Subject: kick-off, right forearm prosthesis

A non-profit limb-fitting workshop wants a motor-driven right hand and forearm for adults who have lost a hand below the elbow. Its wearers now do without, because the arms on sale cost too much and can't be repaired locally. We will build 50 a year. Parts and outside work should stay below $800 per arm, with no large sum spent before the first one. The workshop has screwdrivers, hex keys and a soldering iron, and bought parts must be stock items.

**Wearer.** The stump is 74 mm across. One muscle signal, read at its skin, must be enough to run the hand.

**Size and mass.** At most 750 g with battery, and 500 mm from the open fingertips to the rear end. The palm may be 90 mm broad without the thumb, and 65 mm thick.

**Use.** The hand must pinch small things between index and thumb, and also close to a fist, each within 1 s. It holds 0.3 kg. A knock on the back of an open finger must not wreck its drive.

**Wrist.** The wearer needs to turn the hand all the way round, and to bend and side-tilt it by at least 10 degrees each way. The bend must then hold against 40 N on the knuckles, square to the palm. Side tilt must hold the loaded hand.

**Power.** It runs from the workshop's 7.2 V camera packs, 49.4 x 33 x 14 mm and 1040 mAh, and draws no more than 15 W. The wearer changes packs without tools. One switch within reach of the other hand stops all motors, and a broken wire in its circuit must do the same.

**Settings.** The workshop adjusts the control program through a micro USB cable without opening the hand.

**Environment.** Dry indoor use, 5 to 40 °C.

## Design

## What the loads ask

I split the 0.3 kg as 0.15 kg on the index pad, 0.1 kg on the thumb pad and 0.05 kg on the middle finger. The index pad lies 67 mm from its knuckle, so it asks 1.5 N x 0.067 m = 0.10 N m.

The wrist has the hardest case. The middle knuckle lies 124 mm in front of the wrist's centre, so 40 N there makes 5.0 N m. Side tilt carries only the hand and its load: about 0.3 kg at 80 mm plus 0.3 kg at 91 mm, or about 0.5 N m. On the open fingertips, 190 mm out, the load makes this 0.8.

## Three motors, all in the hand

One muscle signal can't steer five fingers apart. I use three hobby servos: one for the index, one for the other three fingers and one for the thumb's swing. A servo for each finger would add two more drives that the wearer can't command separately, and their price.

Servos in the forearm with cords to the fingers would lighten the hand. But the 124 mm between wrist and stump are filled by the converter board, the battery with its contacts, and the joint to the socket. A servo bay 54.5 mm long would bring the arm from 450 to 504 mm, and the cords would change length whenever the wrist bends.

In the palm, index and finger servo end to end take 54.5 + 32.3 = 87 mm and leave the controller no place. So they lie in two layers. The board is at the back of the hand, the 20 mm wide index servo lies under it, then comes a 2.2 mm deck, and the 12.2 mm wide finger servo lies on the palm side. With covers this makes 56 mm.

## An index that pinches stiffly and still curls

A rigid index pinches well but can't make a fist. A finger that always curls meets the thumb badly. I use a sprung five-bar: a gear carries the whole finger round, and a torsion spring holds the base segment against the gear. The pads meet just short of 90 degrees. At 94 degrees the frame stops the base segment, the gear goes on to 135, and a back link curls the tip.

The servo gives 0.4 N m at 6 V, so about 0.33 at 5 V. Module 1 gears with 20 and 24 teeth raise this to 0.40, or 0.38 after losses. A third of that, 0.125 N m, can be held, against 0.10 needed. The servo turns 135 x 1.2 = 162 of its 180 degrees. At stall the teeth carry 0.38 / 0.012 = 32 N over a 5 mm face. The gear's 3 mm shaft runs in two 683 ball bearings. Two dowels locate the bracket of the outer one, in a hole and in a slot that points at it, so a small error in their spacing can't jam them.

## Three fingers on one rod

The micro servo pulls a stainless rod on the middle finger's aluminium drive arm. Two short couplers pass the motion to the ring and little fingers. Each finger is a crossed four-bar: the knuckle turns 82 degrees while the tip reaches 193 from straight ahead.

A load of 0.05 kg on the middle fingertip asks at most 0.49 N x (28 + 38.5 x 2.4) mm = 59 N mm, and the three fingers' own weight adds roughly 15. The drive holds about 100 N mm with the fingers open, and 76 where its leverage is poorest. Closed, the horn stands 15 degrees short of dead centre, so a hooked load hardly turns the servo.

Each lever closes its finger by a hard stop and opens it through a torsion spring. A knock on the back of an open finger folds it by up to 45 degrees, and the servo doesn't notice. The price is that the three fingers close together and don't adapt to an object's shape.

## A thumb that carries its own servo

The thumb's servo rides in the thumb base, and its horn is fixed to the frame. This leaves the palm's room to the other two. It swings the thumb 90 degrees, from facing the index to out beside the palm. The pad lies 43 mm from the swing axis, so 0.1 kg asks 42 N mm of the 60 that can be held. A hinge with a push-button lock sets the thumb 30 degrees further by hand.

## A wrist set by the other hand

A powered bend would need 5.0 N m, more than twelve times what the index servo gives. So the wearer sets the wrist by hand.

- **Bend:** 15 degrees each way, locked by a coned dog with 14 teeth. They mesh over 3.2 mm, on average 1.15 mm high and at 9.5 mm radius. 5.0 N m puts 526 N on 52 mm², or 10 MPa, and 20 if only half the teeth touch.
- **Side tilt:** 15 degrees each way, held by friction. Disc springs press with 260 N on four faces at 6.6 mm mean radius. With a friction coefficient of 0.25 this gives 1.7 N m. I expect 1.2 after bedding in.
- **Turn:** a bolt locks every 30 degrees. A stop ring ends the turn at 182 degrees each way, so the five wires in the hollow neck can't wind up.

## Forearm, battery and wires

The stump lies in an open trough of 40 mm radius, lined with 3 mm of foam, which leaves 74 mm. Two non-stretch straps carry the arm. The infrared muscle sensor has an elastic band of its own, so the arm's weight doesn't press on it. The battery slides in from the side past a rib that refuses it when turned round, and a sprung barb holds it.

A converter makes 5.5 V at up to 3 A. Each servo has a resettable fuse, a current shunt and its own lead. The power switch, on the back of the hand, feeds the converter's enable line. If it opens or a wire breaks, the servo supply ends. The controller's USB socket faces an opening on the thumb side.

## Forty-one printed shapes and no moulds

The arm needs 41 different plastic shapes. Even at $1,500 a mould, that is $61,500, or $1,230 on each of the first 50 arms. Sintered nylon (PA12) needs no tooling and allows hollow and sculpted pieces. It asks for ways out for the powder, such as the two windows in the socket's bulkhead, and for holes finished after printing. Press-fit holes are printed 0.2 mm under their reamers and end 0.03 mm tight.

Finger segments are split lengthwise, so that their halves trap the steel joint pins. Metal is kept for small loaded pieces: turned pins and brass bushes, and a laser-cut rod, drive arm and friction washers.

## Building and mending it

The frame takes the neck, then both palm servos, the thumb, the bracket, the board and the palm cover. The ring, little and middle fingers are built as units and pinned to their lugs, and the index follows. Then come gimbal, collar, forearm, socket, liner and back cover with its label, and last straps, lining, sensor and battery. Knuckle pins have a tapped end, so an M1.6 screw draws them out. A 2 mm hex key resets the tilt through holes in the collar.

## Check against the brief

The model that follows lacks the sprung horns, thermal cut-outs and overload-proof wrist named below. It can't be released before they are worked out and tested, and the buyer has answered on the pinch and on leaning.

- **Mass, 750 g:** met by estimate: forearm 306, wrist 33, palm 198, thumb 39, index 19 and three fingers 45, together 640 g. To be weighed.
- **Length 500 mm, palm 90 x 65 mm:** met, at about 450 and 80 x 56.
- **Stump, battery, USB:** met by size. The pack is changed by hand: one finger bends the latch, another pushes from the far side. The battery's contact places and key step are to be checked on a pack.
- **One muscle signal:** one sensor is fitted. Control is to be tested with the program.
- **0.3 kg:** not shown even if the whole hand shares it: at their poorest leverage the three fingers ask 59 + 15 = 74 of 76 N mm, partly by guess. Their drive must be measured there, and geared lower if it falls short. Missed in a pinch alone: the index holds 0.125 / 0.067 = 1.9 N, which at a friction coefficient of 0.5 carries about 0.19 kg. A servo 1.6 times as strong would break the 15 W or, geared down, take 0.61 x 1.6 = 0.98 s for a fist even if the thumb swung clear meanwhile, which leaves next to nothing for starting and stopping. To the buyer: is 0.19 kg enough for small things?
- **Pinch and fist in 1 s:** met without load. The index takes 135 / 220 = 0.61 s for a fist, after 45 / 600 = 0.08 s in which the thumb swings clear.
- **Knock:** met for three fingers within their 45 degrees. Beyond, a peg drags the servo along, and a knock test must show that its teeth bear it. Missed for the index, where a knock from behind goes through the gear into the servo's plastic teeth. The thumb has no release either. Both need sprung horns that yield just above their servos' stall torque and spring back. They have to be tested with a knock, and may make the palm broader.
- **Wrist angles:** met, at 15 degrees each way and a full turn.
- **40 N on the knuckles:** the teeth hold it, with 20 MPa at worst against about 45 for sintered PA12. The button's three lugs, which bear about 18 MPa in the gimbal, and collar, flange and screws are to be tested.
- **Side tilt:** met by estimate, at 1.2 N m against 0.8 at worst.
- **15 W:** not shown. All servos stalled take 2.3 A x 5.5 V = 12.7 W, or about 14.5 W with the controller and a tenth lost in the converter. That loss is a guess, so the draw must be measured, and the converter's current limit lowered if it passes 15 W.
- **Stop switch:** met, also with a broken wire.
- **Dry indoor use, 5 to 40 °C:** met, though only dry, as there are no seals. Even at 50 °C the fuses hold 0.58 and 0.39 A, against 0.30 and 0.23 A of a held grip.
- **Stock parts, simple tools:** met but for a few tools. Bought parts are stock items. The tight pins and bearings need a small press, the leads and the index horn's arms a side cutter, and the sensor's band a needle. The workshop must be given these. Reaming needs jigs, so the printed pieces are ordered ready reamed, which counts toward the $800. A new plug on a servo's lead would need a crimping tool, so the lead is shortened by soldering and keeps its own.
- **$800:** not costed. Three servos, a hand-set wrist and no moulds serve it. Quotes must settle it before release, and also the outlay for jigs before the first arm.

The wearer can't lean on this hand. But wearers will, on getting up or stumbling, and may fall: a quarter of an 80 kg wearer's weight already puts 200 N x 0.124 m = 25 N m on the wrist, five times the brief's load and more than its nylon teeth bear. So a label on the back of the hand, 26 x 16 mm and sunk into the cover, says "Don't lean on this hand". At the fitting, the workshop practises getting up without it with the wearer. A test must show at what load the wrist gives way. The hazard stays open: the bend lock needs a clutch that slips before anything breaks, or the wrist needs metal parts for 25 N m, and the buyer must say which. The locks keep some play, about 1.2 degrees each way in the bend and 1.9 in the thumb. The fuses trip for certain only above the stall currents, so the program eases a blocked servo. If it hangs, only the power switch is left, so protection from overheating is missed. Each servo needs a thermal cut-out on its case. A stall test must set its temperature, and room for it has to be found beside the servos. Some finger halves and tip covers may need fitting by hand. The turn stop, the index spring's seat and the sensor plug's fit need early tests.

design.py (build123d, millimetres) builds the pieces and their assembly, and ends with product, the parts list, where each made piece names the folder of its shop programs. Part 1 of 4:

FILE: design.py
"""HACKberry: a printed right-hand forearm prosthesis with three servos and a wrist that is set by hand."""
import math
from bisect import bisect
from functools import cache
from itertools import accumulate

from build123d import *


# Hand frame: x from the palm's rear rim to the fingers, y to the little finger, z to the palm side.
# Side profiles are (x, z); their angles count from +x toward +z.

# Fits and fasteners
GAP = 0.25  # beside a printed face that moves
INTERFERENCE = 0.03  # of a reamed press fit
REAM_STOCK = 0.2  # the holes of press fits are drawn as printed, so much under their reamers of 1.97, 2.97, 3.97 and 6.97
STOCK = 0.02  # left in a printed pivot hole for the drill that sizes it
UNDERSIZE = INTERFERENCE + REAM_STOCK
PIN, PIN_RUN = 2, 2.05  # anchor pins and dowels, and their running hole
JOINT_PIN, JOINT_RUN, JOINT_PIN_L = 2.5, 2.55, 12  # trapped between the halves of a finger link
SHAFT, SHAFT_RUN, SHAFT_DRILLED = 3, 3.2, 3.1
SHAFT_SLIP = 0.01  # the index shaft slides through its bearings, and only the gear grips it
PILOT, CLEAR, HEAD_BORE = 1.6, 2.3, 4.3  # for 2 mm tapping screws
BIG_PILOT, BIG_CLEAR, BIG_HEAD_BORE = 2.3, 3.2, 6.2  # for 2.9 mm tapping screws
BEARING_D, BEARING_W = 7, 3  # ball bearing 683
LID_T, LID_BORE = 1, 3.5  # the bracket's boss hides the outer bearing and keeps dirt from it; the shaft goes in through its bore
PIN_PRESS, SHAFT_PRESS, BEARING_SEAT = (d - UNDERSIZE for d in (PIN, SHAFT, BEARING_D))

# Fingertip, about its rear pin
HALF = 7.2  # half a finger's width
CHANNEL = 4.8  # half the room between a finger's cheeks
TIP_FORK = 3.8  # the same where they are thickened to carry the fingertip's pins
LOBE = 3.2  # radius of a cheek round its pin
SEAT_DEPTH = 6.2  # trapped pins end here
TIP_ARM, TIP_ARM_ANGLE = 7.5, 30  # from the rear pin to the front pin
TIP_ROWS = [(-8.5, -3.5, 3.5, -10.5, -4, 2.2, -7), (-3, -6.4, 6.4, -9.2, 3, (4, 2.1), -3), (3, -7.2, 7.2, -7.9, 4.5, (4, 2.1), -1),
            (12, -7.2, 7.2, -6.6, 4.6, (3, 2.1), 0), (22, -6.8, 6.8, -5.6, 6.5, (3, 2.1), 1), (28, -6.8, 6.8, -4.5, 7.4, (3, 2.1), 2),
            (36, -6.8, 6.8, -0.8, 9.3, (3.5, 2.1), 5), (42, -5.4, 5.4, 3, 8.7, (3.5, 2.1), 6.4), (45, -3.4, 3.4, 5.2, 8.1, 2.4, 6.9),
            (46.5, -1.2, 1.2, 6.5, 7.7, 2, 7.1)]
TIP_SEAM = [(-10, -9), (-4, -5.3), (0, -3.9), (6, -2.5), (13, -1.7), (26, -1.5), (36, 2.6), (41, 4.4)]
TIP_NAIL_END = 41  # the cover stops short of the very tip
TIP_SCREW, TIP_PEGS = (18, 0, 1.2), (9, 27)
PAD_L, PAD_W, PAD_T, PAD_R = 10, 6.5, 1, 3
TIP_PAD, TIP_PAD_SLOPE = (38.5, 8.3), -6

# Middle, ring and little finger, about the knuckle
KNUCKLES = [(108, -3, 33), (99.5, 14, 38), (87, 31, 43)]
PHALANX = 28
CLOSED, TIP_CLOSED = 82, 193  # base segment and fingertip, from straight ahead
ANCHOR = (8.2, -1.6)  # the coupling link's pin in the frame: the tip turns 2 to 2.4 times as fast as the knuckle
TIP_STOP, INDEX_TIP_STOP = 13, -0.5  # a tip that is bent back lands here with its cover's tail
LUG = 2  # half the frame lug's thickness
ROOT_X, ROOT_Z = (-13.1, -8.7), (-2.95, 5.2)  # the frame's block behind each knuckle; the open lever's bar stops under it
PHALANX_ROWS = [(-13, -7.4, 7.4, -12.6, 9, (6, 4), -2), (4, -7.4, 7.4, -12.6, 9, (6, 4), -2), (33, -7.4, 7.4, -10.4, 9, (6, 3), -2)]
PHALANX_SCREWS = [(19, -5), (12.5, -8.2)]
LINK_ROWS = [(9.7, -7.4, 7.4, -9, 16.3, (3, 6), 5.2), (17, -7.4, 7.4, -9, 14.5, (3, 6), 4.7), (24.8, -7.4, 7.4, -9, 10.9, (3, 6), 3), (31.5, -7.4, 7.4, -9, 6.6, (3, 6), 0.6)]
LINK_BLADE = [(0, -2.3), (14, -1.2), (22.4, 2.2), (22.4, 5), (12.2, 8.6), (9.5, 5), (6, 2.9), (0, 2.3)]  # one on each side of the lug
LINK_SCREW, LINK_PEG = (20.2, 8.2), (15.4, 11.3)
PEG_SOCKET = (2.6, 2.4)  # length and width of the slot for a half's peg, which points at the trapped pin
LEVER_R, LEVER_ANGLE, EYE = 10.5, 211, 2.4  # the lever's cross bar, and the radius of bars and eyes
BAR_END, JAW_R, JAW_Y, JAW_PLAY = HALF + GAP, 14.7, 3.5, 0.1  # half the bar's length, and the jaws in which its ends lie
ARM_R, ARM_ANGLE, ARM_BORE = 7.5, 49, 3.03  # the pull rod's pin on the drive arm, and the arm's hole for the knuckle pin
PLATE, ROD_T, ROD_W, ROD_EYE = 2, 1.5, 3.4, 5.7  # drive arm and pull rod
ROD_BOW = [(4.5, -2.9), (7, -2.9), (24, 0)]  # round the horn's screw
COUPLER_T, COUPLER_W, COUPLER_EYE, COUPLER_EYE_T = 1.9, 4.4, 6, 1.3
BUSH_D, BUSH_BORE, EYE_BORE = 2.95, 2.1, 3  # each eye of rod and couplers runs on a brass bush, under the head of the screw that clamps it
BUSH_L, ROD_SCREW = 2, (2, 4, 4.5, 0.8)
COUPLER_BUSH_L, COUPLER_SCREW, ARM_SCREW, ARM_CLEAR = 1.5, (2, 8, 4.5, 0.6), (2, 8, 3.8), 2.2
WEB = 2  # between two fingers; it carries the ends of their knuckle pins
OUTER_WEB, OUTER_WEB_R = 2.7, 3.4  # carries the middle knuckle pin beyond the drive arm
KNUCKLE_PINS = [(-12.2, 21.5), (9.3, 18.5), (7, 16.5)]  # y of the tapped end from the knuckle, and length
PULL_THREAD, PULL_DRILL = (1.6, 4), (1.25, 5.5)  # size and depth: an M1.6 screw draws the pin out
FOLD, FOLD_PEG_R, FOLD_PEG_D = 45, 6.6, 3  # a knock folds an open finger so far; then a peg takes the lever along
LEVER_HUB, LEVER_END = 3.6, 2.3
COIL_LEG, ARBOR, INDEX_ARBOR = 10, 4.7, 4.4  # torsion springs
FINGER_COIL = dict(r=2.9, wire=0.6, pitch=0.65, turns=4, preload=41)  # 11 N mm, 2.5 times what a finger's weight asks; 1200 MPa in a knock
INDEX_COIL = dict(r=2.8, wire=0.7, pitch=0.75, turns=6, preload=44)  # 15 N mm; 1000 MPa in a fist
FINGER_COIL_Y, INDEX_COIL_Y = -5.2, -0.8
FINGER_COIL_LEAN = -1.3  # lays the rear leg on the lever's bar

# Index, about its knuckle
INDEX = (96, -23, 28)
INDEX_TIP = (28.5, -3)  # the fingertip's rear pin
CRANK = (-7, -12)  # the back link's pin in the gear
INDEX_SWING, INDEX_CURL, INDEX_TIP_CURL = 90, 45, 96  # there the tip meets the palm
INDEX_STOP = 94  # the frame stops the base segment only beyond the pinch
INDEX_HEEL = 7.6  # the base segment's stop face
MODULE, PINION_TEETH, GEAR_TEETH, BACKLASH = 1, 20, 24, 0.25
GEAR_Y, GEAR_SECTOR = (-3.5, 1.5), (42, 217)
FORK, CHEEK = 6, 4  # half the room between the frame's cheeks, and their thickness
INDEX_ROWS = [(5, -7.4, 7.4, -9, 7, (3, 6), 2), (12, -7.4, 7.4, -9, 10.2, (3, 6), 3), (20, -7.4, 7.4, -9, 11.2, (3, 6), 3),
              (30, -7.4, 7.4, -9, 8.8, (3, 6), 2), (40, -7.4, 7.4, -9, 5, (4, 6), 0.5)]
INDEX_SCREWS = [(26, 5.2)]
INDEX_PEG = (16, 6)
BACK_LINK_ROWS = [(-14, -7.4, 7.4, -19, 2, (6, 3.5), -9), (7, -7.4, 7.4, -15, 7, (6, 3.2), -6), (33, -7.4, 7.4, -10.5, 7, (6, 3), -3)]
BACK_LINK_SCREWS = [(16.5, -5.5), (4, -9.5)]

# Servos: case length, width, height above and below the ears, axis from the end, length over the ears, ear holes along and across,
# hole, collar, collar height, second cover, spline, its teeth and height, screw
BIG = dict(length=40.4, width=20, up=10, down=26.7, axis=10.1, ears=54.5, pitch=49.5, rows=(-5, 5), hole=4.4, collar=13, rise=1.6, cover=10, spline=5.9, teeth=25, stub=3.8, screw=3)
MICRO = dict(length=22.8, width=12.2, up=6.8, down=15.9, axis=6.1, ears=32.3, pitch=27.8, rows=(0,), hole=2.1, collar=11.6, rise=4, cover=5.6, spline=4.8, teeth=21, stub=3, screw=2)
SPLINE_DEPTH, SPLINE_PLAY = 0.25, 0.01
EAR, HORN_WEB, HORN_T, HORN_R, FINGER_HORN_R, HORN_HUB = 2.5, 1.2, 2, 7, 5.5, 7.2
CROSS_D, CROSS_W, CROSS_HUB = 14, 4, 8.6  # the index servo's cross horn, trimmed
EAR_WASHER = (3.2, 7, 0.5)  # ISO 7089 M3
BIG_Y, BIG_Z = -8.6, 22.5  # ears' underside and axis of the index servo
FINGER_SERVO = (29.5, 43.5)
HORN_CLOSED = 192  # 15 degrees short of dead centre, so that a load hooked on the closed fingers hardly turns the servo

# Thumb: its base lies along the swing axis, its body along the chord from hinge to tip
THUMB, THUMB_RISE = (45.5, -29, 39.5), 15
THUMB_HINGE, THUMB_CHORD = (13, 25.5), 30
THUMB_SWING, THUMB_BEND = 90, 30
TONGUE, TONGUE_R, THUMB_HALF = 6.3, 8.4, 10.4
THUMB_FRONT, THUMB_POST = 19, 5
THUMB_ROWS = [(-25, -7, 7, -6, 7.5, (2.4, 4), 0), (-16, -9, 9, -13, 11.5, (2.4, 5), 0), (-7, -10, 10, -14.5, 15, (2.4, 5), 1), (1, -10, 10, -9.8, 17.5, (2.4, 5), 3),
              (10, -9.6, 10.4, -5.2, 19.2, (2.4, 3.5), 6), (22, -8, 11.4, -4.2, 18, (2.4, 2.8), 6), (35, -5.4, 12.6, -9, 10.8, (2.4, 2.8), 0),
              (44, -2.6, 12.6, -9.4, 5.8, (2.4, 3.2), -3), (50, 0, 11, -6.2, 3.2, (2.4, 3.2), -2), (53, 2.6, 8.8, -3, 1.9, 2.3, -0.6), (54, 4.5, 7, -0.8, 1.2, 2, 0.2)]
THUMB_SEAM = [(-14, 2), (-7.5, 7.4), (2, 11), (15, 12.1), (26, 9.3), (37, 1.6), (45.5, -1), (51.5, 0.6)]
THUMB_SCREWS = [(16.5, 1.2, 9), (27, 2.6, 5.5)]
CHEEK_Y, CHEEK_END, CHEEK_SCREWS = -3, 26, [(11.5, 4), (21.8, 3.5)]  # the fork's loose cheek
THUMB_PAD, THUMB_PAD_SLOPE = (46.8, 5.3, -7.3), 207
PIVOT_L, PIVOT_HEAD, PIVOT_HEAD_T = 8, 4.5, 0.8  # its middle is knurled

# Push-button locks of thumb and wrist
# A dog slides by the lugs (middle angle, teeth) on its hub. Their teeth stand a step apart between the radii root and tip, with lands at tip and root,
# and are coned over the length in which they mesh with the seat. The wrist's 14 teeth bear 13 N m
THUMB_LUGS = [(angle, 1) for angle in range(0, 360, THUMB_BEND)]
THUMB_DOG = dict(step=THUMB_BEND, hub=5.4, root=5.4, tip=7, lands=(0.95, 1.1), lugs=THUMB_LUGS, seat=THUMB_LUGS, cone=2.4, travel=2.7, length=5.4, button=4.7, spring=3)
WRIST_DOG = dict(step=15, hub=7, root=9.3, tip=10.5, lands=(0.88, 0.88), lugs=[(97.5, 5), (180, 4), (262.5, 5)], seat=[(180, 18)], cone=3.2, travel=3.5, length=6.5, button=6, spring=4)
DOG_CONE_ANGLE, DOG_WEAR = 15, 0.5  # the spring seats the cone without play, and deeper as it wears
DOG_PLAY = 0.2  # all round the lugs where they slide
BUTTON_D = 8
LOCK_SPRING_D, LOCK_WIRE, LOCK_FITTED, LOCK_FREE, LOCK_COILS = 6.2, 0.5, 7, 10, 3
THUMB_DOG_Y, WRIST_DOG_Y = -TONGUE - THUMB_DOG["travel"], -24.6

# Palm
WALL = 2
SPLIT_Z = 33  # the covers meet here on the little finger's side
BACK_ROWS = [(0, -29, 31, 1.5, 78, (3, 2.8), 34, 0.1), (10, -33, 35.5, 1.5, 78, (3, 3.2), 34, 0.3), (22, -36.5, 39, 1.5, 78, (3, 3.5), 34, 0.7),
             (50, -37.5, 42, 1.5, 78, (3, 3.8), 34, 1.3), (75, -37, 41.5, 1.7, 78, (3, 3.8), 34, 1.3), (92, -36.5, 41, 2.4, 78, (3, 3.8), 34, 1.3)]
BACK_RIM = [(-1, 9), (0.6, 21), (3.5, 30), (10, 39.5), (16.5, 45), (22, 46.8), (27.5, 43.5), (34, 33.5), (42, 21.5), (49.5, 14.6), (56, 13),
            (62, 14.7), (70.5, 23), (79, 29.6), (84.5, 31.4), (87.2, 28.5), (85.7, 19.5), (82.5, 10)]
BACK_FRONT = [(82, -16), (85.5, -9), (91, 0), (87, 14), (79, 29), (73, 38), (66, 44)]
BACK_EYE = (79.5, 8)
BACK_WINDOW = [(22, 37), (15.7, 31), (12.7, 21), (15.8, 13.8), (24.5, 11.6), (31.8, 14), (33.6, 20.5), (29, 31)]
PALM_SECTIONS = {  # x: (y, z) from the thumb side over the palm
    0: [(-28, 28), (-25.5, 39), (-21, 46), (-13, 52), (-2, 55.8), (12, 55), (25, 46.5), (31, 32)],
    20: [(-30, 28), (-28.5, 40), (-24, 48), (-15, 53), (-2, 55), (15, 55), (32, 48.5), (38.5, 32)],
    40: [(-35, 28), (-34, 42), (-28, 51), (-16, 53.5), (-2, 52.5), (16, 53), (35, 48), (41.3, 32)],
    60: [(-37, 28), (-36.3, 45), (-30, 53.5), (-17, 52), (-3, 42.8), (16, 45.5), (35, 47.5), (42, 32)],
    78: [(-36.5, 28), (-35.8, 43), (-30, 49), (-16, 46.6), (-3, 40.8), (16, 45), (35, 48), (41.4, 32)],
    96: [(-36, 28), (-35, 36), (-30, 41), (-16, 45.4), (-3, 43), (16, 45), (35, 47), (41, 32)]}
PALM_HEEL = [(-1, 53), (1.2, 43), (5.7, 39.8), (12, 43.4), (21, 50.3), (29, 53.5)]
PALM_LOBE = [(62.5, 56), (64.8, 48), (67, 40), (69.3, 33), (74, 30.8), (79.5, 33.6), (84, 41)]
PALM_FRONT = [(82, -40), (83, -31), (82.5, -25), (83, -18), (88, -13.5), (93.3, -9), (94, -4), (91, 0.5), (85.8, 4.4), (82, 11), (77, 17), (73.3, 21.5), (72, 30), (70, 38), (66, 44)]
PALM_BAY = [(65.5, -26), (62.8, -17), (57, -10.5), (47, -8), (35, -12.5), (23, -21)]
PALM_CREASE, CREASE_W, CREASE_DEPTH = [(-0.2, 17), (23, 16), (42, 11.5), (55, 6.5), (69, 0)], 1.2, 0.5
THUMB_BAY_Y = -17.8
REAR_PLATE = [(-26.3, 33), (-25, 21), (-19, 10.8), (-9, 5.2), (1, 4.3), (11, 5.2), (21, 10.8), (27, 21), (28.3, 33), (23, 44), (10.5, 52), (-2, 52.8), (-12.5, 49), (-21.5, 41)]
REAR_X, DECK_Z, SIDE_WALL_Y = (2, 7), (32.8, 35), (-28, -25)
BRACKET_SCREWS, BRACKET_DOWELS, DOWEL_DEPTH = [(77, 36.6), (74.2, 41)], [(72.2, 36.3), (81.6, 38.4)], 4.5
DOWEL_SLOT_L = 2.5  # the bracket's slot for the front dowel, which points at the rear one
PALM_SCREWS = [(52, 3, 42), (20, 27, 46), (80, 5.5, 38.5)]  # tops of their posts
SIDE_SCREWS, SIDE_BOSS_Y = [(20, 29), (63, 29)], 34
BACK_SCREW = (87.5, 0, 6)
RIB_Z, GIRDER_TOP, GIRDER_Y, ROD_WAY = 38, 50, (-20.4, -15.8), (-14.8, -12.1)
TIE_X = 17  # cable tie of the wrist wires

# Hand board
BOARD_Z, BOARD_T = 10, 1.6
BOARD_EDGE = [(7.5, -19), (12, -23), (50, -23), (50, -28), (61, -28), (61, -20), (74, -20), (74, 12), (61, 22), (61, 27), (17, 27), (7.5, 20)]
BOARD_WINDOW = (32, -7, 42, 9)
BOARD_HOLES = [(34.5, -16), (57.5, 23), (10.2, 0)]
KEYS, SLIDER = [(45, -14), (56.5, -14), (68, -14), (56.5, 8)], (56.5, -3)
SLIDER_LEGS = [(-2, 0.9), (0, 0.9), (2, 0.9), (-4.1, 1.5), (4.1, 1.5)]  # place and hole
KEY_L, KEY_W, KEY_TRAVEL, TACT_H = 11, 3.6, 0.25, 5
RIDGES = [(58, -14, 42), (59, -3, 32), (59, 8, 24)]  # middle and length
LABEL, LABEL_T, LABEL_Z = (8, -7, 34, 9), 0.2, 2  # the warning lies sunk in the back cover, so that it isn't rubbed off
CONTROLLER, CONTROLLER_ROWS, CONTROLLER_PINS, PITCH = (22, 0.5), 15.24, 17, 2.54
SOCKET_H = 8.5
HAND_JACK = (55.7, -35)  # its mouth
HEADERS_X, HEADER_Y = (43, 47, 51), 22.5
WRIST_PLUG = (36, 18.5)

# Wrist and forearm, about the wrist's centre, x toward the hand
WRIST, WRIST_STEP = (-16, 0, 30), WRIST_DOG["step"]
COLLAR_D, COLLAR_X = 49, (-19, 10)
COLLAR_BORE, GIMBAL_ROOM = 42, 38
COLLAR_MOUTH = (14.1, 13.6)  # half sizes
COLLAR_SCREWS, COLLAR_GRIP, NUT_POCKET = [(3, 18.4), (-8.5, -18.4)], 4.7, 5
COLLAR_NUT = (4, 1.6)  # ISO 4032 M2
FLEXION_BOSS = [(18, 15.8, -18, 9.6), (22, 13.6, -17.5, 9.5), (24.6, 11.8, -16, 9.1), (26.2, 10.2, -12.5, 8.2), (27.3, 6.2, -7, 5.8)]  # height, half width, tail and front
TURN_BOSS = [(22, 7.6, 13, 6), (24.2, 7, 13, 4), (26.5, 5.9, 8, 3.6), (29.4, 5.4, 1.5, 4.4)]  # height, radius, and its tail's place and radius
FLEXION_RIB = [(-18.2, 1.2, 24.7), (-16, 2.6, 25.7), (-12, 2.8, 27), (-8, 1.8, 27.6), (-5.6, 0.8, 27.6)]  # along each boss's tail: place, half width, height
TURN_RIB = [(6.2, 0.8, 29), (10, 2, 28.1), (14, 2.6, 26.5), (17, 2.2, 25.4), (18.5, 1.2, 24.7)]
NECK, NECK_TAIL, NECK_FLANGE = 8, 5.5, (16, 11)  # half sizes: the bar, its height in the yoke, its flange
NECK_LET_IN = 4  # how deep its flange sits in the palm
NECK_SCREWS = [(y, z) for y in (-12.5, 12.5) for z in (-7.5, 7.5)]
RING_X, RING_Y, RING_Z, RING_PAD, CUP_D, TRUNNION_D, TILT_D = 5.5, 13.5, 11, 17, 24.2, 8, 10  # gimbal
CUP_NOSE = (8.4, 1.1)  # the cup is flattened from here, to swing behind the collar's front wall
CUP_STOP_R, CUP_STOP_Y, CUP_STOP_ANGLE, CUP_STOP_ARC = 15.2, -17.5, 115, 24  # two lugs on the cup end the flexion while its lock is pressed
RING_SCREWS = [(x, y) for x in (-2.8, 2.8) for y in (-11.2, 11.2)]
WASHER_KEY, WASHER_KEY_R, WASHER_KEY_PLAY = 7, 0.5, 0.05
WASHER_D, WASHER_T, TILT_FACE = 16, 1.5, 10  # four faces under 260 N slip at 1.7 N m, and at 1.2 once they have bedded in by 0.15
DISC_D, DISC_BORE, DISC_T, DISC_FITTED, DISCS = 10, 3.2, 0.5, 0.58, 3  # disc springs in series, each 0.75 high when free
TILT_WEAR = 0.4  # the washers can follow so far
TILT_KEY_HOLE = 2.6  # in the collar's seam: with the wrist bent toward the palm, a 2 mm key resets both tilt screws
INSERT = (3, 4, 6)  # heat-set, M3
LIP_X, FLANGE_X, BAND_X, JOURNAL_D, FLANGE_BORE = -16.5, -13.5, -22, 38, 28
TURN_STEPS, TURN_LOCK_X, TURN_LOCK_ROLL, TURN_TRAVEL, TURN_SEAT_R = 12, -10.9, -120, 2.9, 21.8
BOLT_T, BOLT_W, BOLT_R, BOLT_STEM, TOOTH_W, TOOTH_R = 4, 11, (12, 20.5), 4.6, 5, 16  # the bolt of the turn lock
BOLT_GUIDE = 15.6  # the wall in front of the bolt reaches in so far, and still holds 2 mm of it when it is pressed
TURN_END, STOP_R, STOP_RING_T, STOP_LUG, STOP_ARC, DAM_ARC = 182, (21, 23.3), 0.8, (-2, 1.5), 16, 12  # the turn's stop ring and its lug
ARM_ROWS = [(-260, -36, 36, -49, 30, (2, 2.4), 0), (-215, -38, 38, -49, 30, (2, 2.4), 0), (-195, -38, 38, -49, 30, (2, 2.4), 0), (-140, -33, 33, -42, 28, (2, 2.7), 0),
            (-90, -27.5, 27.5, -32.5, 26, (2, 2.7), 0), (-60, -25.5, 25.5, -28, 25, (2, 2.3), 0), (BAND_X, -24.5, 24.5, -24.5, 24.5, 2, 0)]
ARM_RIM = [(-23, 26.5), (-44, 14.4), (-65, 5.2), (-99, -4.6), (-135, -9), (-175, -6.5), (-212, -1.5), (-238, -4), (-251, -15)]
ARM_WALL, ARM_JOINT, ARM_HEEL = 4.5, -146, (-230, -51)
SEAM_ROLL, SEAM_W, SEAM_DEPTH = -19, 1, 0.6  # the line that sweeps across the forearm's back, and the socket's end beside it
ARM_SEAM = [(-78, 32), (-98, 20), (-126, 5), (-160, -11), (-181, -19), (-202, -23.5), (-216, -24), (-228, -21), (-242, -9)]
ARM_TAIL = [(-188, -42), (-205, -36), (-222, -31), (-236, -23.5), (-249, -10), (-256, 8)]
BED_R, BED_FLOOR, BED_SLOPE = 40, -17, 4  # the trough in which the stump lies
LINER_ROWS = [(ARM_JOINT - 0.5, -8.2, 9), (-122, -7.2, 5.5), (-99, -3.8, 4.5), (-80, 1.2, 3.5), (-62, 7.1, 2), (-44, 15.2, 1), (-26, 25.4, 0.5)]  # x, rim height, sag
LINER_T = 4.5
LINER_EDGE = [(ARM_JOINT - 1, 30.4), (-122, 27.8), (-99, 25.3), (-80, 23.6), (-65, 22), (-54, 20), (-44, 16.5), (-36, 11.3), (-32, 5.5)]  # x, half width
LINER_SHIELD = [(-64, -13), (-50, -10), (-42, -5), (-39.5, 0)]  # half the sunk panel at its front
LINER_STEP = (-133, 7.5)  # the seam to the socket steps round the two middle screws, to this corner
CUSHION_T, CUSHION_X, CUSHION_ARC = 3, (-89, -2), 104  # along and round the bed
JOINT_SCREWS, JOINT_Z = [(-141.5, -17), (-141.5, -11.5), (-138, -3), (-138, 3), (-141.5, 11.5), (-141.5, 17)], (-28, -24.5)
LINER_SCREW = (-73.5, 0, -5.6)
BUMP_X, BUMP_ROWS = -40, [(-65, 1.2, 6), (-52, 3.3, 10), (-41, 6, 13), (-37, 4.8, 13), (-30, -0.2, 11)]  # place, height, and half width where it blends in
SPIGOT_D, SPIGOT_L, SPIGOT_TONGUE, SPIGOT_PLAY = 39.4, 2.5, 5, 0.1  # half a tongue's width, and the play beside it and round the spigot
SOCKET_WALL, SOCKET_BULKHEAD, SOCKET_BOSS = ARM_WALL, 6, 8
SOCKET_RIB = (-222, 6, -168, 9.5)  # two of these prop the bed, and the powder runs round their ends
POWDER_WAY = (2.5, -36, 12, -30)  # two of these in the bulkhead, which the shell closes
WINDOW_BORDER, WINDOW_BORDER_DEPTH = 3, 0.8
ARM_TIE = (-31, -9.5, 0)  # cable tie of the wrist wires, on the flange
SOCKET_HOLES = [(-16, 15), (-33, 33), (-40, 0), (-59, 24), (-76, 37)]  # along the bed, and degrees to both sides; the straps take the first and last
BAY, BAY_SLOPE = (-77, -2.5, -12.8), 8  # the battery's upper front edge
BATTERY, BATTERY_NOSE = (49.4, 33, 14), 2  # 7.2 V camera battery of size LP-E17
BATTERY_STEP = 2  # across its contact end; a rib of the cradle refuses a pack that is turned round
CONTACT_D, CONTACT_FREE, CONTACT_PRESSED = 4, 9, 0.9  # the seated battery presses each plunger in by so much of its 1.5 stroke
LATCH_T, LATCH_ROOM, BARB = 1.6, 2.6, 1.2
PUSH_OUT = (-38, -14.7, -14, 1.3)  # a finger pushes the battery out through here
CONTACTS_Y, CONTACT_Z, CRADLE_END = (-4, 4), -5, 11.5
POWER_BOARD, POWER_SIZE = (-42.5, 0, -12), (35, 28)
POWER_HOLES, POWER_JACK_X = [(5, 6), (-14.3, -10)], -9.5
JACK_TAGS, JACK_PEGS = [(2.3, -11.3), (-2.3, -10.2), (-2.3, -3.2)], [(0, -1.6), (0, -8.6)]  # tip, ring, sleeve
TAG_HOLE, PEG_HOLE = 1.6, 1.2
STRAP_W, STRAP_T, STRAP_TOPS, STRAP_SCREW = 25, 1.5, (18, 28), (3, 8, 8, 0.8)  # two webbing straps carry the arm
SENSOR_X, SENSOR_BAND_W, SENSOR_BAND_TOP = -46, 20, 38  # the sensor has a light band of its own
SENSOR, SENSOR_BOARD, SENSOR_BOARD_T, SENSOR_SCREW_X = (32, 22, 12), (20, 15), 1, 13
SENSOR_SLOTS, SENSOR_SLOT = (3.5, 8.5), (15, 1.6, 0.6)  # heights; length, width and depth
FOAM, FOAM_WINDOW, FOAM_T = (30, 20, 3), (18, 13, 1), 4


# Sketch and feature helpers
ADD, CUT, KEEP = Mode.ADD, Mode.SUBTRACT, Mode.INTERSECT
X, Y, Z = Vector(1, 0, 0), Vector(0, 1, 0), Vector(0, 0, 1)


def polar(r, angle, about=(0, 0)):
    return about[0] + r * math.cos(math.radians(angle)), about[1] + r * math.sin(math.radians(angle))


def heading(a, b):
    return math.degrees(math.atan2(b[1] - a[1], b[0] - a[0]))


def at_y(point, y=0):
    return point[0], y, point[1]


def swung(point, angle, y=0):
    """A place in the side view, turned from +x toward +z."""
    return Pos(at_y(point, y)) * Rot(0, -angle, 0)


def aimed(point, way):
    return Location(Plane(point, z_dir=way))


def spot(place, *point):
    return (place * Pos(*point)).position


def way_of(place, way):
    return spot(place, way) - place.position


def outline(*runs):
    """A closed profile: a tuple is a corner, a list is a curve through its points."""
    runs = [run if isinstance(run, list) else [run] for run in runs]
    with BuildSketch() as sketch:
        with BuildLine():
            for run, after in zip(runs, runs[1:] + runs[:1]):
                if len(run) > 1:
                    Spline(*run)
                if math.dist(run[-1], after[0]) > 1e-6:
                    Line(run[-1], after[0])
        make_face()
    return sketch.sketch


def oval(points):
    with BuildSketch() as sketch:
        with BuildLine():
            Spline(*points, periodic=True)
        make_face()
    return sketch.sketch


def disc(centre, d):
    with BuildSketch() as sketch:
        with Locations(centre):
            Circle(d / 2)
    return sketch.sketch


def oblong(centre, length, width, angle):
    with BuildSketch() as sketch:
        with Locations(centre):
            SlotOverall(length, width, rotation=angle)
    return sketch.sketch


def panel(u0, v0, u1, v1, r=0):
    with BuildSketch() as sketch:
        with Locations(((u0 + u1) / 2, (v0 + v1) / 2)):
            Rectangle(abs(u1 - u0), abs(v1 - v0))
        if r:
            fillet(sketch.vertices(), r)
    return sketch.sketch


def strap(a, ra, b, rb):
    """Two round ends and the tangents between them."""
    ahead, spread = heading(a, b), math.degrees(math.acos((ra - rb) / math.dist(a, b)))
    left, right = ahead + spread, ahead - spread
    with BuildSketch() as sketch:
        with BuildLine():
            ThreePointArc(polar(ra, left, a), polar(-ra, ahead, a), polar(ra, right, a))
            Line(polar(ra, right, a), polar(rb, right, b))
            ThreePointArc(polar(rb, right, b), polar(rb, ahead, b), polar(rb, left, b))
            Line(polar(rb, left, b), polar(ra, left, a))
        make_face()
    return sketch.sketch


def hexagon(flats):
    return outline(*(polar(flats / math.sqrt(3), 60 * k) for k in range(6)))


def annulus(r0, r1):
    with BuildSketch() as sketch:
        Circle(r1)
        Circle(r0, mode=CUT)
    return sketch.sketch


def sector(r0, r1, middle, arc):
    """A part of a ring, arc degrees wide about the angle middle."""
    angles = [middle - arc / 2, middle, middle + arc / 2]
    with BuildSketch() as sketch:
        with BuildLine():
            for r in (r0, r1):
                ThreePointArc(*(polar(r, angle) for angle in angles))
            for angle in angles[::2]:
                Line(polar(r0, angle), polar(r1, angle))
        make_face()
    return sketch.sketch


def cog(corners):
    """A closed profile through (radius, angle), with arcs between corners of one radius."""
    with BuildSketch() as sketch:
        with BuildLine():
            for (r0, a0), (r1, a1) in zip(corners, corners[1:] + corners[:1]):
                if r0 == r1:
                    ThreePointArc(polar(r0, a0), polar(r0, a0 + (a1 - a0) % 360 / 2), polar(r0, a1))
                else:
                    Line(polar(r0, a0), polar(r1, a1))
        make_face()
    return sketch.sketch


def serration(dog, lugs, taper=0, toothed=True):
    """A dog's outline, taper along its cone from the large end; without teeth, its plain lugs."""
    size = 1 - taper * math.tan(math.radians(DOG_CONE_ANGLE)) / dog["tip"]
    hub, root, tip = (dog[radius] * size for radius in ("hub", "root", "tip"))
    crown, foot = math.degrees(dog["lands"][0] / dog["tip"]) / 2, (dog["step"] - math.degrees(dog["lands"][1] / dog["root"])) / 2
    corners = []
    for middle, count in dog[lugs]:
        teeth = [middle + (k - (count - 1) / 2) * dog["step"] for k in range(count)]
        spans = zip(teeth, teeth) if toothed else [(teeth[0], teeth[-1])]
        rim = [corner for a, b in spans for corner in ((root, a - foot), (tip, a - crown), (tip, b + crown), (root, b + foot))]
        corners += [(hub, rim[0][1]), *rim, (hub, rim[-1][1])] if hub < root else rim
    return cog(corners)


def grown(profile, amount):
    with BuildSketch() as sketch:
        add(profile)
        offset(amount=amount, kind=Kind.INTERSECTION)
    return sketch.sketch


def involute(teeth, first):
    """A spur wheel of 20 degrees pressure angle, with a tooth at the angle first."""
    pitch = MODULE * teeth / 2
    base, root, tip = pitch * math.cos(math.radians(20)), pitch - 1.25 * MODULE, pitch + MODULE
    unrolled = lambda r: math.tan(math.acos(base / r)) - math.acos(base / r)
    half = lambda r: math.degrees((math.pi * MODULE - BACKLASH) / (4 * pitch) + unrolled(pitch) - unrolled(r))
    radii, runs = [base + (tip - base) * k / 4 for k in range(5)], []
    for k in range(teeth):
        middle = first + 360 * k / teeth
        runs += [polar(root, middle - half(base)), [polar(r, middle - half(r)) for r in radii],
                 [polar(r, middle + half(r)) for r in radii[::-1]], polar(root, middle + half(base))]
    return outline(*runs)


def across(sketch, y0, y1, mode=ADD, place=Pos()):
    """Extrudes a side profile (x, z) from y0 to y1."""
    extrude(place * (Plane.XZ.offset(-min(y0, y1)) * sketch), abs(y1 - y0), dir=way_of(place, Y), mode=mode)


def upright(sketch, z0, z1, mode=ADD, place=Pos()):
    """Extrudes a plan (x, y) from z0 to z1."""
    extrude(place * (Plane.XY.offset(min(z0, z1)) * sketch), abs(z1 - z0), dir=way_of(place, Z), mode=mode)


def along(sketch, x0, x1, mode=ADD, place=Pos()):
    """Extrudes a cross section (y, z) from x0 to x1."""
    extrude(place * (Plane.YZ.offset(min(x0, x1)) * sketch), abs(x1 - x0), dir=way_of(place, X), mode=mode)


def boss(place, d, z0, z1):
    upright(disc((0, 0), d), z0, z1, ADD, place)


def bore(place, d, z0, z1):
    upright(disc((0, 0), d), z0, z1, CUT, place)


def screw_seat(place, grip, sunk=12, clear=CLEAR, head=HEAD_BORE):
    """Clearance hole and counterbore for the screw that stands at place."""
    bore(place, clear, -grip, 0)
    bore(place, head, 0, sunk)


def turned(*points, mode=ADD, place=Pos()):
    """Revolves a profile (r, z) about z."""
    revolve(place * (Plane.XZ * outline(*points)), Axis(place.position, way_of(place, Z)), mode=mode)


# Sculpted skins, from rows (x, y0, y1, z0, z1, fullness above and below, height of the widest line)
def section(x, y0, y1, z0, z1, above, below, mid, eased=0):
    """A superellipse; its lower quarter toward +y is less full by eased."""
    y, half, edges = (y0 + y1) / 2, (y1 - y0) / 2, []
    for high, fullness, less in ((z1 - mid, above, 0), (z0 - mid, below, eased)):
        fine = []
        for k in range(401):
            u, v = polar(1, k * 180 / 400)
            power = 2 / (fullness - less * (u > 0))
            fine.append(Vector(x, y + half * math.copysign(abs(u) ** power, u), mid + high * (v ** power if 0 < k < 400 else 0)))
        run = [0, *accumulate((b - a).length for a, b in zip(fine, fine[1:]))]
        spots = [(bisect(run, s := run[-1] * k / 12) - 1, s) for k in range(1, 12)]
        points = [fine[0], *(fine[i] + (fine[i + 1] - fine[i]) * ((s - run[i]) / (run[i + 1] - run[i])) for i, s in spots), fine[-1]]
        ways = [Z * math.copysign(run[-1] / 12, way * high) for way in (1, -1)]
        edges.append(Edge.make_spline(points, ways, parameters=list(range(13)), scale=False))
    return Face(Wire(edges))


def even(rows, count):
    """Rows at even steps, on curves through the given ones that never overshoot them."""
    steps = [math.hypot(b[0] - a[0], max(abs(v - u) for u, v in zip(a[1:5], b[1:5]))) for a, b in zip(rows, rows[1:])]
    rates = [[(v - u) / h for u, v in zip(a, b)] for a, b, h in zip(rows, rows[1:], steps)]
    slopes = [rates[0], *([2 * p * q / (p + q) if p * q > 0 else 0 for p, q in zip(a, b)] for a, b in zip(rates, rates[1:])), rates[-1]]
    for i in range(count):
        s, k = i * sum(steps) / (count - 1), 0
        while k < len(steps) - 1 and s > steps[k]:
            s, k = s - steps[k], k + 1
        t, h = s / steps[k], steps[k]
        yield [(1 + 2 * t) * (1 - t) ** 2 * a + t * (1 - t) ** 2 * h * p + t * t * (3 - 2 * t) * b + t * t * (t - 1) * h * q
               for a, b, p, q in zip(rows[k], rows[k + 1], slopes[k], slopes[k + 1])]


def sections(rows, wall=0):
    """The sections of a skin or, with wall, of the room inside it, which runs past both ends."""
    rows = [[x, y0 + wall, y1 - wall, z0 + wall, z1 - wall, *(n if isinstance(n, tuple) else (n, n)), *rest] for x, y0, y1, z0, z1, n, *rest in rows]
    if wall:
        rows[0][0] -= 0.3
        rows[-1][0] += 0.3
    return [section(*row) for row in even(rows, 2 * len(rows))]


def palm_sections(wall=0):
    faces, count = [], 2 * len(PALM_SECTIONS)
    for k, (x, *row) in enumerate(even([[x, *sum(points, ())] for x, points in PALM_SECTIONS.items()], count)):
        points = list(zip(row[::2], row[1::2]))
        x += 0.3 * bool(wall) * ((k == count - 1) - (k == 0))
        ways = [90, *(heading(a, b) for a, b in zip(points, points[2:])), -90]
        curve = [Vector(x, *polar(wall, way - 90, p)) - Z * bool(wall) * (abs(way) == 90) for p, way in zip(points, ways)]
        crown = Edge.make_spline(curve, parameters=[0, 13, 22, 34, 48, 66, 85, 102])
        faces.append(Face(Wire([crown, Edge.make_line(curve[-1], curve[0])])))
    return faces


def liner_sections(drop=0, thick=LINER_T):
    faces = []
    for x, rim, sag in LINER_ROWS:
        upper = [Vector(x, y, rim - drop - sag * (y == 0)) for y in (-32, 0, 32)]
        lower = [p - Z * thick for p in upper]
        faces.append(Face(Wire([Edge.make_three_point_arc(*upper), Edge.make_line(upper[2], lower[2]), Edge.make_three_point_arc(*lower[::-1]), Edge.make_line(lower[0], upper[0])])))
    return faces


# Places worked out from the sizes
ORIGIN = (0, 0)
TIP_PIN = polar(TIP_ARM, TIP_ARM_ANGLE)
INDEX_PIN = polar(TIP_ARM, TIP_ARM_ANGLE, INDEX_TIP)
MIDDLE_JOINT = polar(PHALANX, CLOSED)
LINK_END = polar(TIP_ARM, TIP_CLOSED + TIP_ARM_ANGLE, MIDDLE_JOINT)
LINK_PIN = (math.dist(ANCHOR, LINK_END), 0)
BAR, ARM_PIN = polar(LEVER_R, LEVER_ANGLE), polar(ARM_R, ARM_ANGLE)
FOLD_PEG = polar(FOLD_PEG_R, LEVER_ANGLE - FOLD + math.degrees(math.acos((LEVER_HUB + FOLD_PEG_D / 2) / FOLD_PEG_R) - math.acos((LEVER_HUB - LEVER_END) / LEVER_R)))
AT_KNUCKLES = [Pos(k) for k in KNUCKLES]
AT_PHALANGES = [k * swung(ORIGIN, CLOSED) for k in AT_KNUCKLES]
AT_LINKS = [k * swung(ANCHOR, heading(ANCHOR, LINK_END)) for k in AT_KNUCKLES]
AT_INDEX = Pos(INDEX)
AT_TIPS = [*(k * swung(MIDDLE_JOINT, TIP_CLOSED) for k in AT_KNUCKLES), AT_INDEX * swung(INDEX_TIP, 0)]
STAGGERS = [(b[0] - a[0], b[2] - a[2]) for a, b in zip(KNUCKLES, KNUCKLES[1:])]
FINGER_PITCH = KNUCKLES[1][1] - KNUCKLES[0][1]
AT_COUPLERS = [k * swung(polar(LEVER_R, LEVER_ANGLE + CLOSED), heading(ORIGIN, s), FINGER_PITCH / 2) for k, s in zip(AT_KNUCKLES, STAGGERS)]

CENTRES = MODULE * (PINION_TEETH + GEAR_TEETH) / 2
MESH = math.degrees(math.asin((INDEX[2] - BIG_Z) / CENTRES))
INDEX_AXIS = INDEX[::2]
PINION = polar(-CENTRES, MESH, INDEX_AXIS)
AT_BIG = Pos(at_y(PINION, BIG_Y)) * Rot(90, 0, 0)
PINION_Z = [BIG_Y - INDEX[1] - y for y in GEAR_Y[::-1]]
BIG_TOP, MICRO_TOP = (s["up"] + s["rise"] + s["stub"] for s in (BIG, MICRO))
HORN_TOP = MICRO_TOP + HORN_WEB
ARM_FACE = KNUCKLES[0][1] - BAR_END - PLATE  # the plane in which drive arm and horn meet the rod
AT_FINGER_SERVO = Pos(at_y(FINGER_SERVO, ARM_FACE + HORN_TOP)) * Rot(90, 0, 0)
AT_FINGER_HORN = AT_FINGER_SERVO * Rot(0, 0, HORN_CLOSED)
ROD_ENDS = polar(FINGER_HORN_R, HORN_CLOSED, FINGER_SERVO), polar(ARM_R, ARM_ANGLE + CLOSED, KNUCKLES[0][::2])
AT_ROD = swung(ROD_ENDS[0], heading(*ROD_ENDS), ARM_FACE - BUSH_L / 2)
BRACKET_Y = INDEX[1] - FORK
DOWEL_LINE = heading(*BRACKET_DOWELS)
ON_ARBOR = swung(ORIGIN, FINGER_COIL_LEAN)
INDEX_COIL_END = INDEX_COIL_Y + INDEX_COIL["turns"] * INDEX_COIL["pitch"]

AT_THUMB_BASE = swung(THUMB[::2], THUMB_RISE, THUMB[1])
THUMB_SERVO = Location(Plane((0, 0, 0), x_dir=-Z, z_dir=-X))
AT_THUMB_SERVO = AT_THUMB_BASE * THUMB_SERVO
AT_THUMB_HORN = AT_THUMB_SERVO * Rot(0, 0, 180)
AT_HINGE = AT_THUMB_BASE * swung(THUMB_HINGE, 0)
AT_THUMB = AT_HINGE * swung(ORIGIN, THUMB_CHORD)
ON_TIP_PAD, ON_THUMB_PAD = swung(TIP_PAD, TIP_PAD_SLOPE), swung(THUMB_PAD[::2], THUMB_PAD_SLOPE, THUMB_PAD[1])

AT_WRIST = Pos(WRIST)
AT_ARM = AT_WRIST * Rot(0, WRIST_STEP, 0)
TURN_LOCK = Pos(TURN_LOCK_X, 0, 0) * Rot(TURN_LOCK_ROLL, 0, 0)
AT_DOGS = [AT_HINGE * Pos(0, THUMB_DOG_Y, 0), AT_WRIST * Pos(0, WRIST_DOG_Y, 0)]
DOG_SPRINGS = [place * aimed(Y * dog["spring"], Y) for place, dog in zip(AT_DOGS, (THUMB_DOG, WRIST_DOG))]
IN_BAY = swung(BAY[::2], BAY_SLOPE, BAY[1])
AT_BAY, AT_POWER = AT_ARM * IN_BAY, AT_ARM * Pos(POWER_BOARD)
POWER_JACK = Pos(POWER_JACK_X, POWER_SIZE[1] / 2, BOARD_T)
JACK_MOUTH = POWER_JACK * aimed((0, 2, 2.5), Y)
IN_BED = swung((ARM_JOINT, BED_FLOOR), BED_SLOPE) * Pos(0, 0, BED_R)  # on the bed's axis
AT_BED = AT_ARM * IN_BED
STRAP_HOLES = [SOCKET_HOLES[0], SOCKET_HOLES[-1]]
AT_SENSOR = AT_BED * Pos(SENSOR_X, 0, SENSOR_BAND_TOP) * Rot(180, 0, 0)  # z toward the skin
STOP_X, STOP_SWEEP = COLLAR_X[0] - 0.1, 180 - (STOP_ARC + DAM_ARC) / 2
BOARD_TOP = BOARD_Z + BOARD_T


def ear_seats(servo):
    middle = servo["axis"] - servo["length"] / 2
    return [Pos(middle + end * servo["pitch"] / 2, y, EAR) for end in (-1, 1) for y in servo["rows"]]


def side_seat(point, y):
    """A screw that goes in from the thumb side."""
    return aimed(at_y(point, y), -Y)


def half_seat(point, side):
    return aimed(at_y(point, 3 * side), Y * side)


def bed_seats(x, angle):
    return [Pos(x, 0, 0) * Rot(turn, 0, 0) * Pos(0, 0, -BED_R) for turn in sorted({-angle, angle})]


BIG_EAR_SEATS = [AT_BIG * seat * Pos(0, 0, EAR_WASHER[2]) for seat in ear_seats(BIG)[:3]]  # the fourth hole lies behind the index cheek
FINGER_EAR_SEATS = [AT_FINGER_SERVO * seat for seat in ear_seats(MICRO)]
HORN_SEAT = AT_THUMB_HORN * Pos(HORN_R, 0, HORN_TOP + 2.5)
ROD_SEATS = [side_seat(end, ARM_FACE - BUSH_L) for end in ROD_ENDS]
ARM_SEAT = AT_PHALANGES[0] * side_seat(BAR, -BAR_END - PLATE)
COUPLER_SEATS = [AT_PHALANGES[k] * aimed(at_y(BAR, side * BAR_END), Y * side) for k, side in ((0, 1), (1, -1), (1, 1), (2, -1))]
KNUCKLE_SEATS = [k * aimed(Y * y, Y * y) for k, (y, _) in zip(AT_KNUCKLES, KNUCKLE_PINS)]
BRACKET_SEATS = [side_seat(p, BRACKET_Y - 2) for p in BRACKET_SCREWS]
BOARD_SEATS = [aimed((*p, BOARD_Z), -Z) for p in BOARD_HOLES]
PALM_SEATS = [Pos(p) * Pos(0, 0, 1.5) for p in PALM_SCREWS]
BACK_SEATS = [*(aimed(at_y(p, SIDE_BOSS_Y + 2), Y) for p in SIDE_SCREWS), aimed(BACK_SCREW, -Z) * Pos(0, 0, 2)]
NECK_SEATS = [aimed((REAR_X[0] - WRIST[0] + 1, y, z), -X) for y, z in NECK_SCREWS]
RING_SEATS = [Pos(*p, RING_Z) for p in RING_SCREWS]
COLLAR_SEATS = [side_seat(p, -COLLAR_GRIP) for p in COLLAR_SCREWS]
NUT_SEATS = [Location(Plane(at_y(p, COLLAR_GRIP), x_dir=Z * p[1], z_dir=Y)) for p in COLLAR_SCREWS]  # x points out of the pocket
TILT_END = TILT_FACE + WASHER_T - TILT_WEAR
TURN_HEAD = TURN_SEAT_R + LOCK_FITTED
BUTTON_SEAT = Pos(0, 0, TURN_HEAD + 1.5)
BUMP_SEATS = [aimed((BUMP_X, side * 22.3, 0), Y * side) for side in (-1, 1)]
JOINT_SEATS = [Pos(*p, JOINT_Z[1] + 2) for p in JOINT_SCREWS]
LINER_SEAT = Pos(LINER_SCREW) * Pos(0, 0, 2)
CRADLE_SEATS = [Pos(3.3, y, 2.2) for y in (-8.5, 8.5)]
LID_SEATS = [aimed((side * SENSOR_SCREW_X, 0, -3), -Z) for side in (-1, 1)]


# Fingers
def tip_cover_zone():
    return outline(TIP_SEAM, (TIP_NAIL_END + 3, -2), (TIP_NAIL_END, -15), (-10, -15))

def pad_outline(play=0):
    return panel(-PAD_L / 2 - play, -PAD_W / 2 - play, PAD_L / 2 + play, PAD_W / 2 + play, PAD_R)


def make_fingertip():
    with BuildPart() as tip:
        loft(sections(TIP_ROWS))
        across(panel(-12, -12, 0, 12), -9, 9, CUT)
        for side in (-1, 1):  # room for the cheeks of both links
            across(outline((-1, -9), (10.3, -9), (10.3, 0.6), (16, 5.1), (16, 9), (-1, 9)), side * (TIP_FORK - GAP), side * 9, CUT)
        across(strap(ORIGIN, 2.9, TIP_PIN, 2.9), GAP - TIP_FORK, TIP_FORK - GAP)
        across(tip_cover_zone(), -9, 9, CUT)
        for pin in (ORIGIN, TIP_PIN):
            across(disc(pin, JOINT_RUN - STOCK), -HALF, HALF, CUT)
        screw_seat(Pos(TIP_SCREW), 5)
        bore(Pos(TIP_SCREW), 5, -5, -1.2)
        for x in TIP_PEGS:
            bore(Pos(x, 0, 0), 2.4, -5, 0.5)
        upright(pad_outline(0.1), 0, 3, CUT, ON_TIP_PAD)
    return tip.part


def make_tip_cover():
    with BuildPart() as cover:
        loft(sections(TIP_ROWS))
        across(tip_cover_zone(), -9, 9, KEEP)
        for x in TIP_PEGS:
            boss(Pos(x, 0, 0), 2, -3, 0.1)
        boss(Pos(TIP_SCREW), 4.6, -4, -1.2)
        bore(Pos(TIP_SCREW), PILOT, -6.5, 0)
    return cover.part


def make_pad():
    with BuildPart() as pad:
        extrude(pad_outline(), PAD_T)
    return pad.part


def finger_half(whole, side, pins, screws, peg=None, heads=-1):
    """One half of a finger link: the halves trap its pins, and screws from the side of the heads draw them together."""
    with BuildPart() as half:
        add(whole)
        split(bisect_by=Plane.XZ, keep=Keep.TOP if side < 0 else Keep.BOTTOM)
        for pin in pins:
            across(disc(pin, JOINT_PIN - STOCK), 0, side * SEAT_DEPTH, CUT)
        for screw in screws:
            if side == heads:
                screw_seat(half_seat(screw, heads), 3)
            else:
                across(disc(screw, PILOT), 0, side * 5.5, CUT)
        if peg and side < 0:
            across(oblong(peg, *PEG_SOCKET, heading(peg, pins[0])), -1.9, 0, CUT)
        elif peg:
            across(disc(peg, 2.1), -1.5, 0)
    return half.part


def crest(tail, front):
    """The narrow rounded rib along a finger's back."""
    length = math.dist(tail, front)
    along(panel(-2.4, 0, 2.4, 3.4, 1.5), 0, length, ADD, swung(tail, heading(tail, front)))


def spring_bed(coil, y0, y1, leg, place=Pos()):
    """The recess for a torsion spring's end turns, and the groove that holds its leg; leg is the leg's tip."""
    half = coil["wire"] / 2 + 0.02
    across(disc(ORIGIN, 2 * coil["r"] + coil["wire"] + 0.6), y0, y1, CUT)
    across(panel(0, leg[1] - half, leg[0] * 1.05, leg[1] + half), y0, y1, CUT, place)


@cache
def phalanx():
    dog = [polar(r, LEVER_ANGLE, polar(EYE, LEVER_ANGLE + 90)) for r in (2, 11.5)]  # the face that the lever's bar pushes
    with BuildPart() as whole:
        across(outline(*dog, (-7.5, -15), (20.5, -15), [(20.5, -8.6), (24.4, -5.4), (PHALANX, -3)], (PHALANX, 1), [(24, 0.9), (20, 1), (12, 2.3), (0, 2.6)]), -HALF, HALF)
        across(disc(ORIGIN, 8.6), -HALF, HALF)
        across(disc((PHALANX, 0), 2 * LOBE), -HALF, HALF)
        for side in (-1, 1):  # jaws round both ends of the bar take the couplers' pull to the knuckle pin, so that the lever can't cock
            across(outline(ORIGIN, *(polar(JAW_R, LEVER_ANGLE + turn) for turn in (0, 12, 27)), polar(7, LEVER_ANGLE + 60)), side * JAW_Y, side * HALF)
        across(disc(polar(JAW_PLAY, LEVER_ANGLE - 90, BAR), 2 * (EYE + JAW_PLAY) + 0.02), -8, 8, CUT)
        loft(sections(PHALANX_ROWS), mode=KEEP)
        across(outline((6, -8.8), (11.8, -5), (18.5, -2.6), (24, 1.2), (24, 6), (6, 6)), -CHANNEL, CHANNEL, CUT)
        across(outline((18.5, -2.6), (23, -2.6), (23, -9), (34, -9), (34, 6), (18.5, 6)), -TIP_FORK, TIP_FORK, CUT)
        across(panel(20, -9.4, 23, -5), -CHANNEL, CHANNEL)  # ledge for the tip cover's tail
        across(tip_cover_zone(), -CHANNEL, CHANNEL, CUT, swung((PHALANX, 0), TIP_STOP))
        crest((-8, -13.5), (20.4, -12.3))
        across(disc(ORIGIN, 22), -CHANNEL, CHANNEL, CUT)
        spring_bed(FINGER_COIL, FINGER_COIL_Y - 0.45, -CHANNEL, (COIL_LEG, -FINGER_COIL["r"]), ON_ARBOR)
        across(disc(ORIGIN, ARBOR), -6, -LUG - GAP)
        across(strap(ORIGIN, 4, FOLD_PEG, FOLD_PEG_D / 2 + 0.3), CHANNEL, HALF - 0.2)
        across(disc(FOLD_PEG, FOLD_PEG_D), LUG + 2 * GAP, CHANNEL)
        across(disc(ORIGIN, SHAFT_DRILLED - STOCK), -8, 8, CUT)
        across(disc(polar(math.hypot(*ANCHOR), heading(ORIGIN, ANCHOR) - CLOSED), 2.4), 0, 8, CUT)  # the anchor pin goes in here
    return whole.part


def make_phalanx_cap():
    return finger_half(phalanx(), -1, [(PHALANX, 0)], PHALANX_SCREWS)


def make_phalanx():
    return finger_half(phalanx(), 1, [(PHALANX, 0)], PHALANX_SCREWS)


@cache
def finger_link():
    with BuildPart() as whole:
        across(outline((11.9, 8), (14.5, 16.9), [(24.1, 13.2), (27, 7.5), (28.3, 1.8)], LINK_PIN, [(23.7, 1.2), (20.9, 4.2), (11.9, 8)]), -HALF, HALF)
        across(disc(LINK_PIN, 2 * LOBE), -HALF, HALF)
        loft(sections(LINK_ROWS), mode=KEEP)
        across(outline((21.8, -5), (22.8, 3.2), (25.2, 14), (32, 14), (32, -5)), -TIP_FORK, TIP_FORK, CUT)
        for side in (-1, 1):
            for blade in (outline(*LINK_BLADE), disc(ORIGIN, 2 * EYE)):
                across(blade, side * (LUG + GAP), side * (CHANNEL - GAP))
        across(disc(ORIGIN, PIN_RUN - STOCK), -HALF, HALF, CUT)
    return whole.part


def make_finger_link():
    return finger_half(finger_link(), -1, [LINK_PIN], [LINK_SCREW], LINK_PEG)


def make_finger_link_cap():
    return finger_half(finger_link(), 1, [LINK_PIN], [LINK_SCREW], LINK_PEG)


def make_knuckle_lever():
    # Its bar lies in the jaws of the base segment and closes the finger, and the spring opens it
    with BuildPart() as lever:
        across(strap(ORIGIN, LEVER_HUB, BAR, LEVER_END), LUG + GAP, CHANNEL - GAP)
        across(disc(BAR, 2 * EYE), -BAR_END, BAR_END)
        across(disc(ORIGIN, SHAFT_DRILLED - STOCK), 0, HALF, CUT)
        across(disc(BAR, PILOT), -8, 8, CUT)
    return lever.part


def make_drive_arm():
    # Joins the pull rod to the middle finger's lever
    with BuildPart() as arm:
        for end in (BAR, ARM_PIN):
            across(strap(ORIGIN, LEVER_HUB, end, 2.8), 0, PLATE)
        across(disc(ORIGIN, ARM_BORE), 0, PLATE, CUT)
        with Locations(side_seat(BAR, 0)):
            CounterSinkHole(ARM_CLEAR / 2, ARM_SCREW[2] / 2, PLATE, 90)
        across(disc(ARM_PIN, ROD_SCREW[0]), 0, PLATE, CUT)  # tapped M2
    return arm.part


def knuckle_pin(length):
    # Plain, and pressed into lug and webs; z = 0 is its tapped end
    with BuildPart() as pin:
        boss(Pos(), SHAFT, -length, 0)
        chamfer(pin.edges().filter_by(GeomType.CIRCLE), SHAFT / 10)
        for d, depth in (PULL_THREAD, PULL_DRILL):
            bore(Pos(), d, -depth, 0)
    return pin.part


def make_middle_knuckle_pin():
    return knuckle_pin(KNUCKLE_PINS[0][1])


def make_ring_knuckle_pin():
    return knuckle_pin(KNUCKLE_PINS[1][1])


def make_little_knuckle_pin():
    return knuckle_pin(KNUCKLE_PINS[2][1])


def coupler(length):
    with BuildPart() as link:
        across(panel(0, -COUPLER_W / 2, length, COUPLER_W / 2), -COUPLER_T / 2, COUPLER_T / 2)
        for x, side in ((0, 1), (length, -1)):
            across(disc((x, 0), COUPLER_EYE), -COUPLER_T / 2, COUPLER_T / 2)
            across(disc((x, 0), EYE_BORE - STOCK), -COUPLER_T, COUPLER_T, CUT)
            across(panel(x - 4 * side, -4, x + 2.5 * side, 4), side * (COUPLER_EYE_T - COUPLER_T / 2), side * COUPLER_T, CUT)  # room for the screw's head
    return link.part


def make_ring_coupler():
    return coupler(math.hypot(*STAGGERS[0]))


def make_little_coupler():
    return coupler(math.hypot(*STAGGERS[1]))


def make_pull_rod():
    line = [ORIGIN, *ROD_BOW, (math.dist(*ROD_ENDS), 0)]
    with BuildPart() as rod:
        for a, b in zip(line, line[1:]):
            across(strap(a, ROD_W / 2, b, ROD_W / 2), -ROD_T / 2, ROD_T / 2)
        for end in (line[0], line[-1]):
            across(disc(end, ROD_EYE), -ROD_T / 2, ROD_T / 2)
            across(disc(end, EYE_BORE), -ROD_T, ROD_T, CUT)
    return rod.part


def leg_tips(coil):
    return (COIL_LEG, 0, -coil["r"]), (-COIL_LEG, coil["turns"] * coil["pitch"], -coil["r"])


def torsion_spring(coil):
    r, wire, rise = coil["r"], coil["wire"], coil["turns"] * coil["pitch"]
    with BuildPart() as spring:
        across(disc(ORIGIN, 2 * r + wire + 0.04), -wire / 2 - 0.02, rise + wire / 2 + 0.02)
        across(disc(ORIGIN, 2 * r - wire - 0.04), -1, rise + 1, CUT)
        boss(aimed((0, 0, -r), X), wire, 0, COIL_LEG)
        boss(aimed((0, rise, -r), -X), wire, 0, COIL_LEG)
    return spring.part


def make_finger_spring():
    return torsion_spring(FINGER_COIL)


def make_index_spring():
    return torsion_spring(INDEX_COIL)
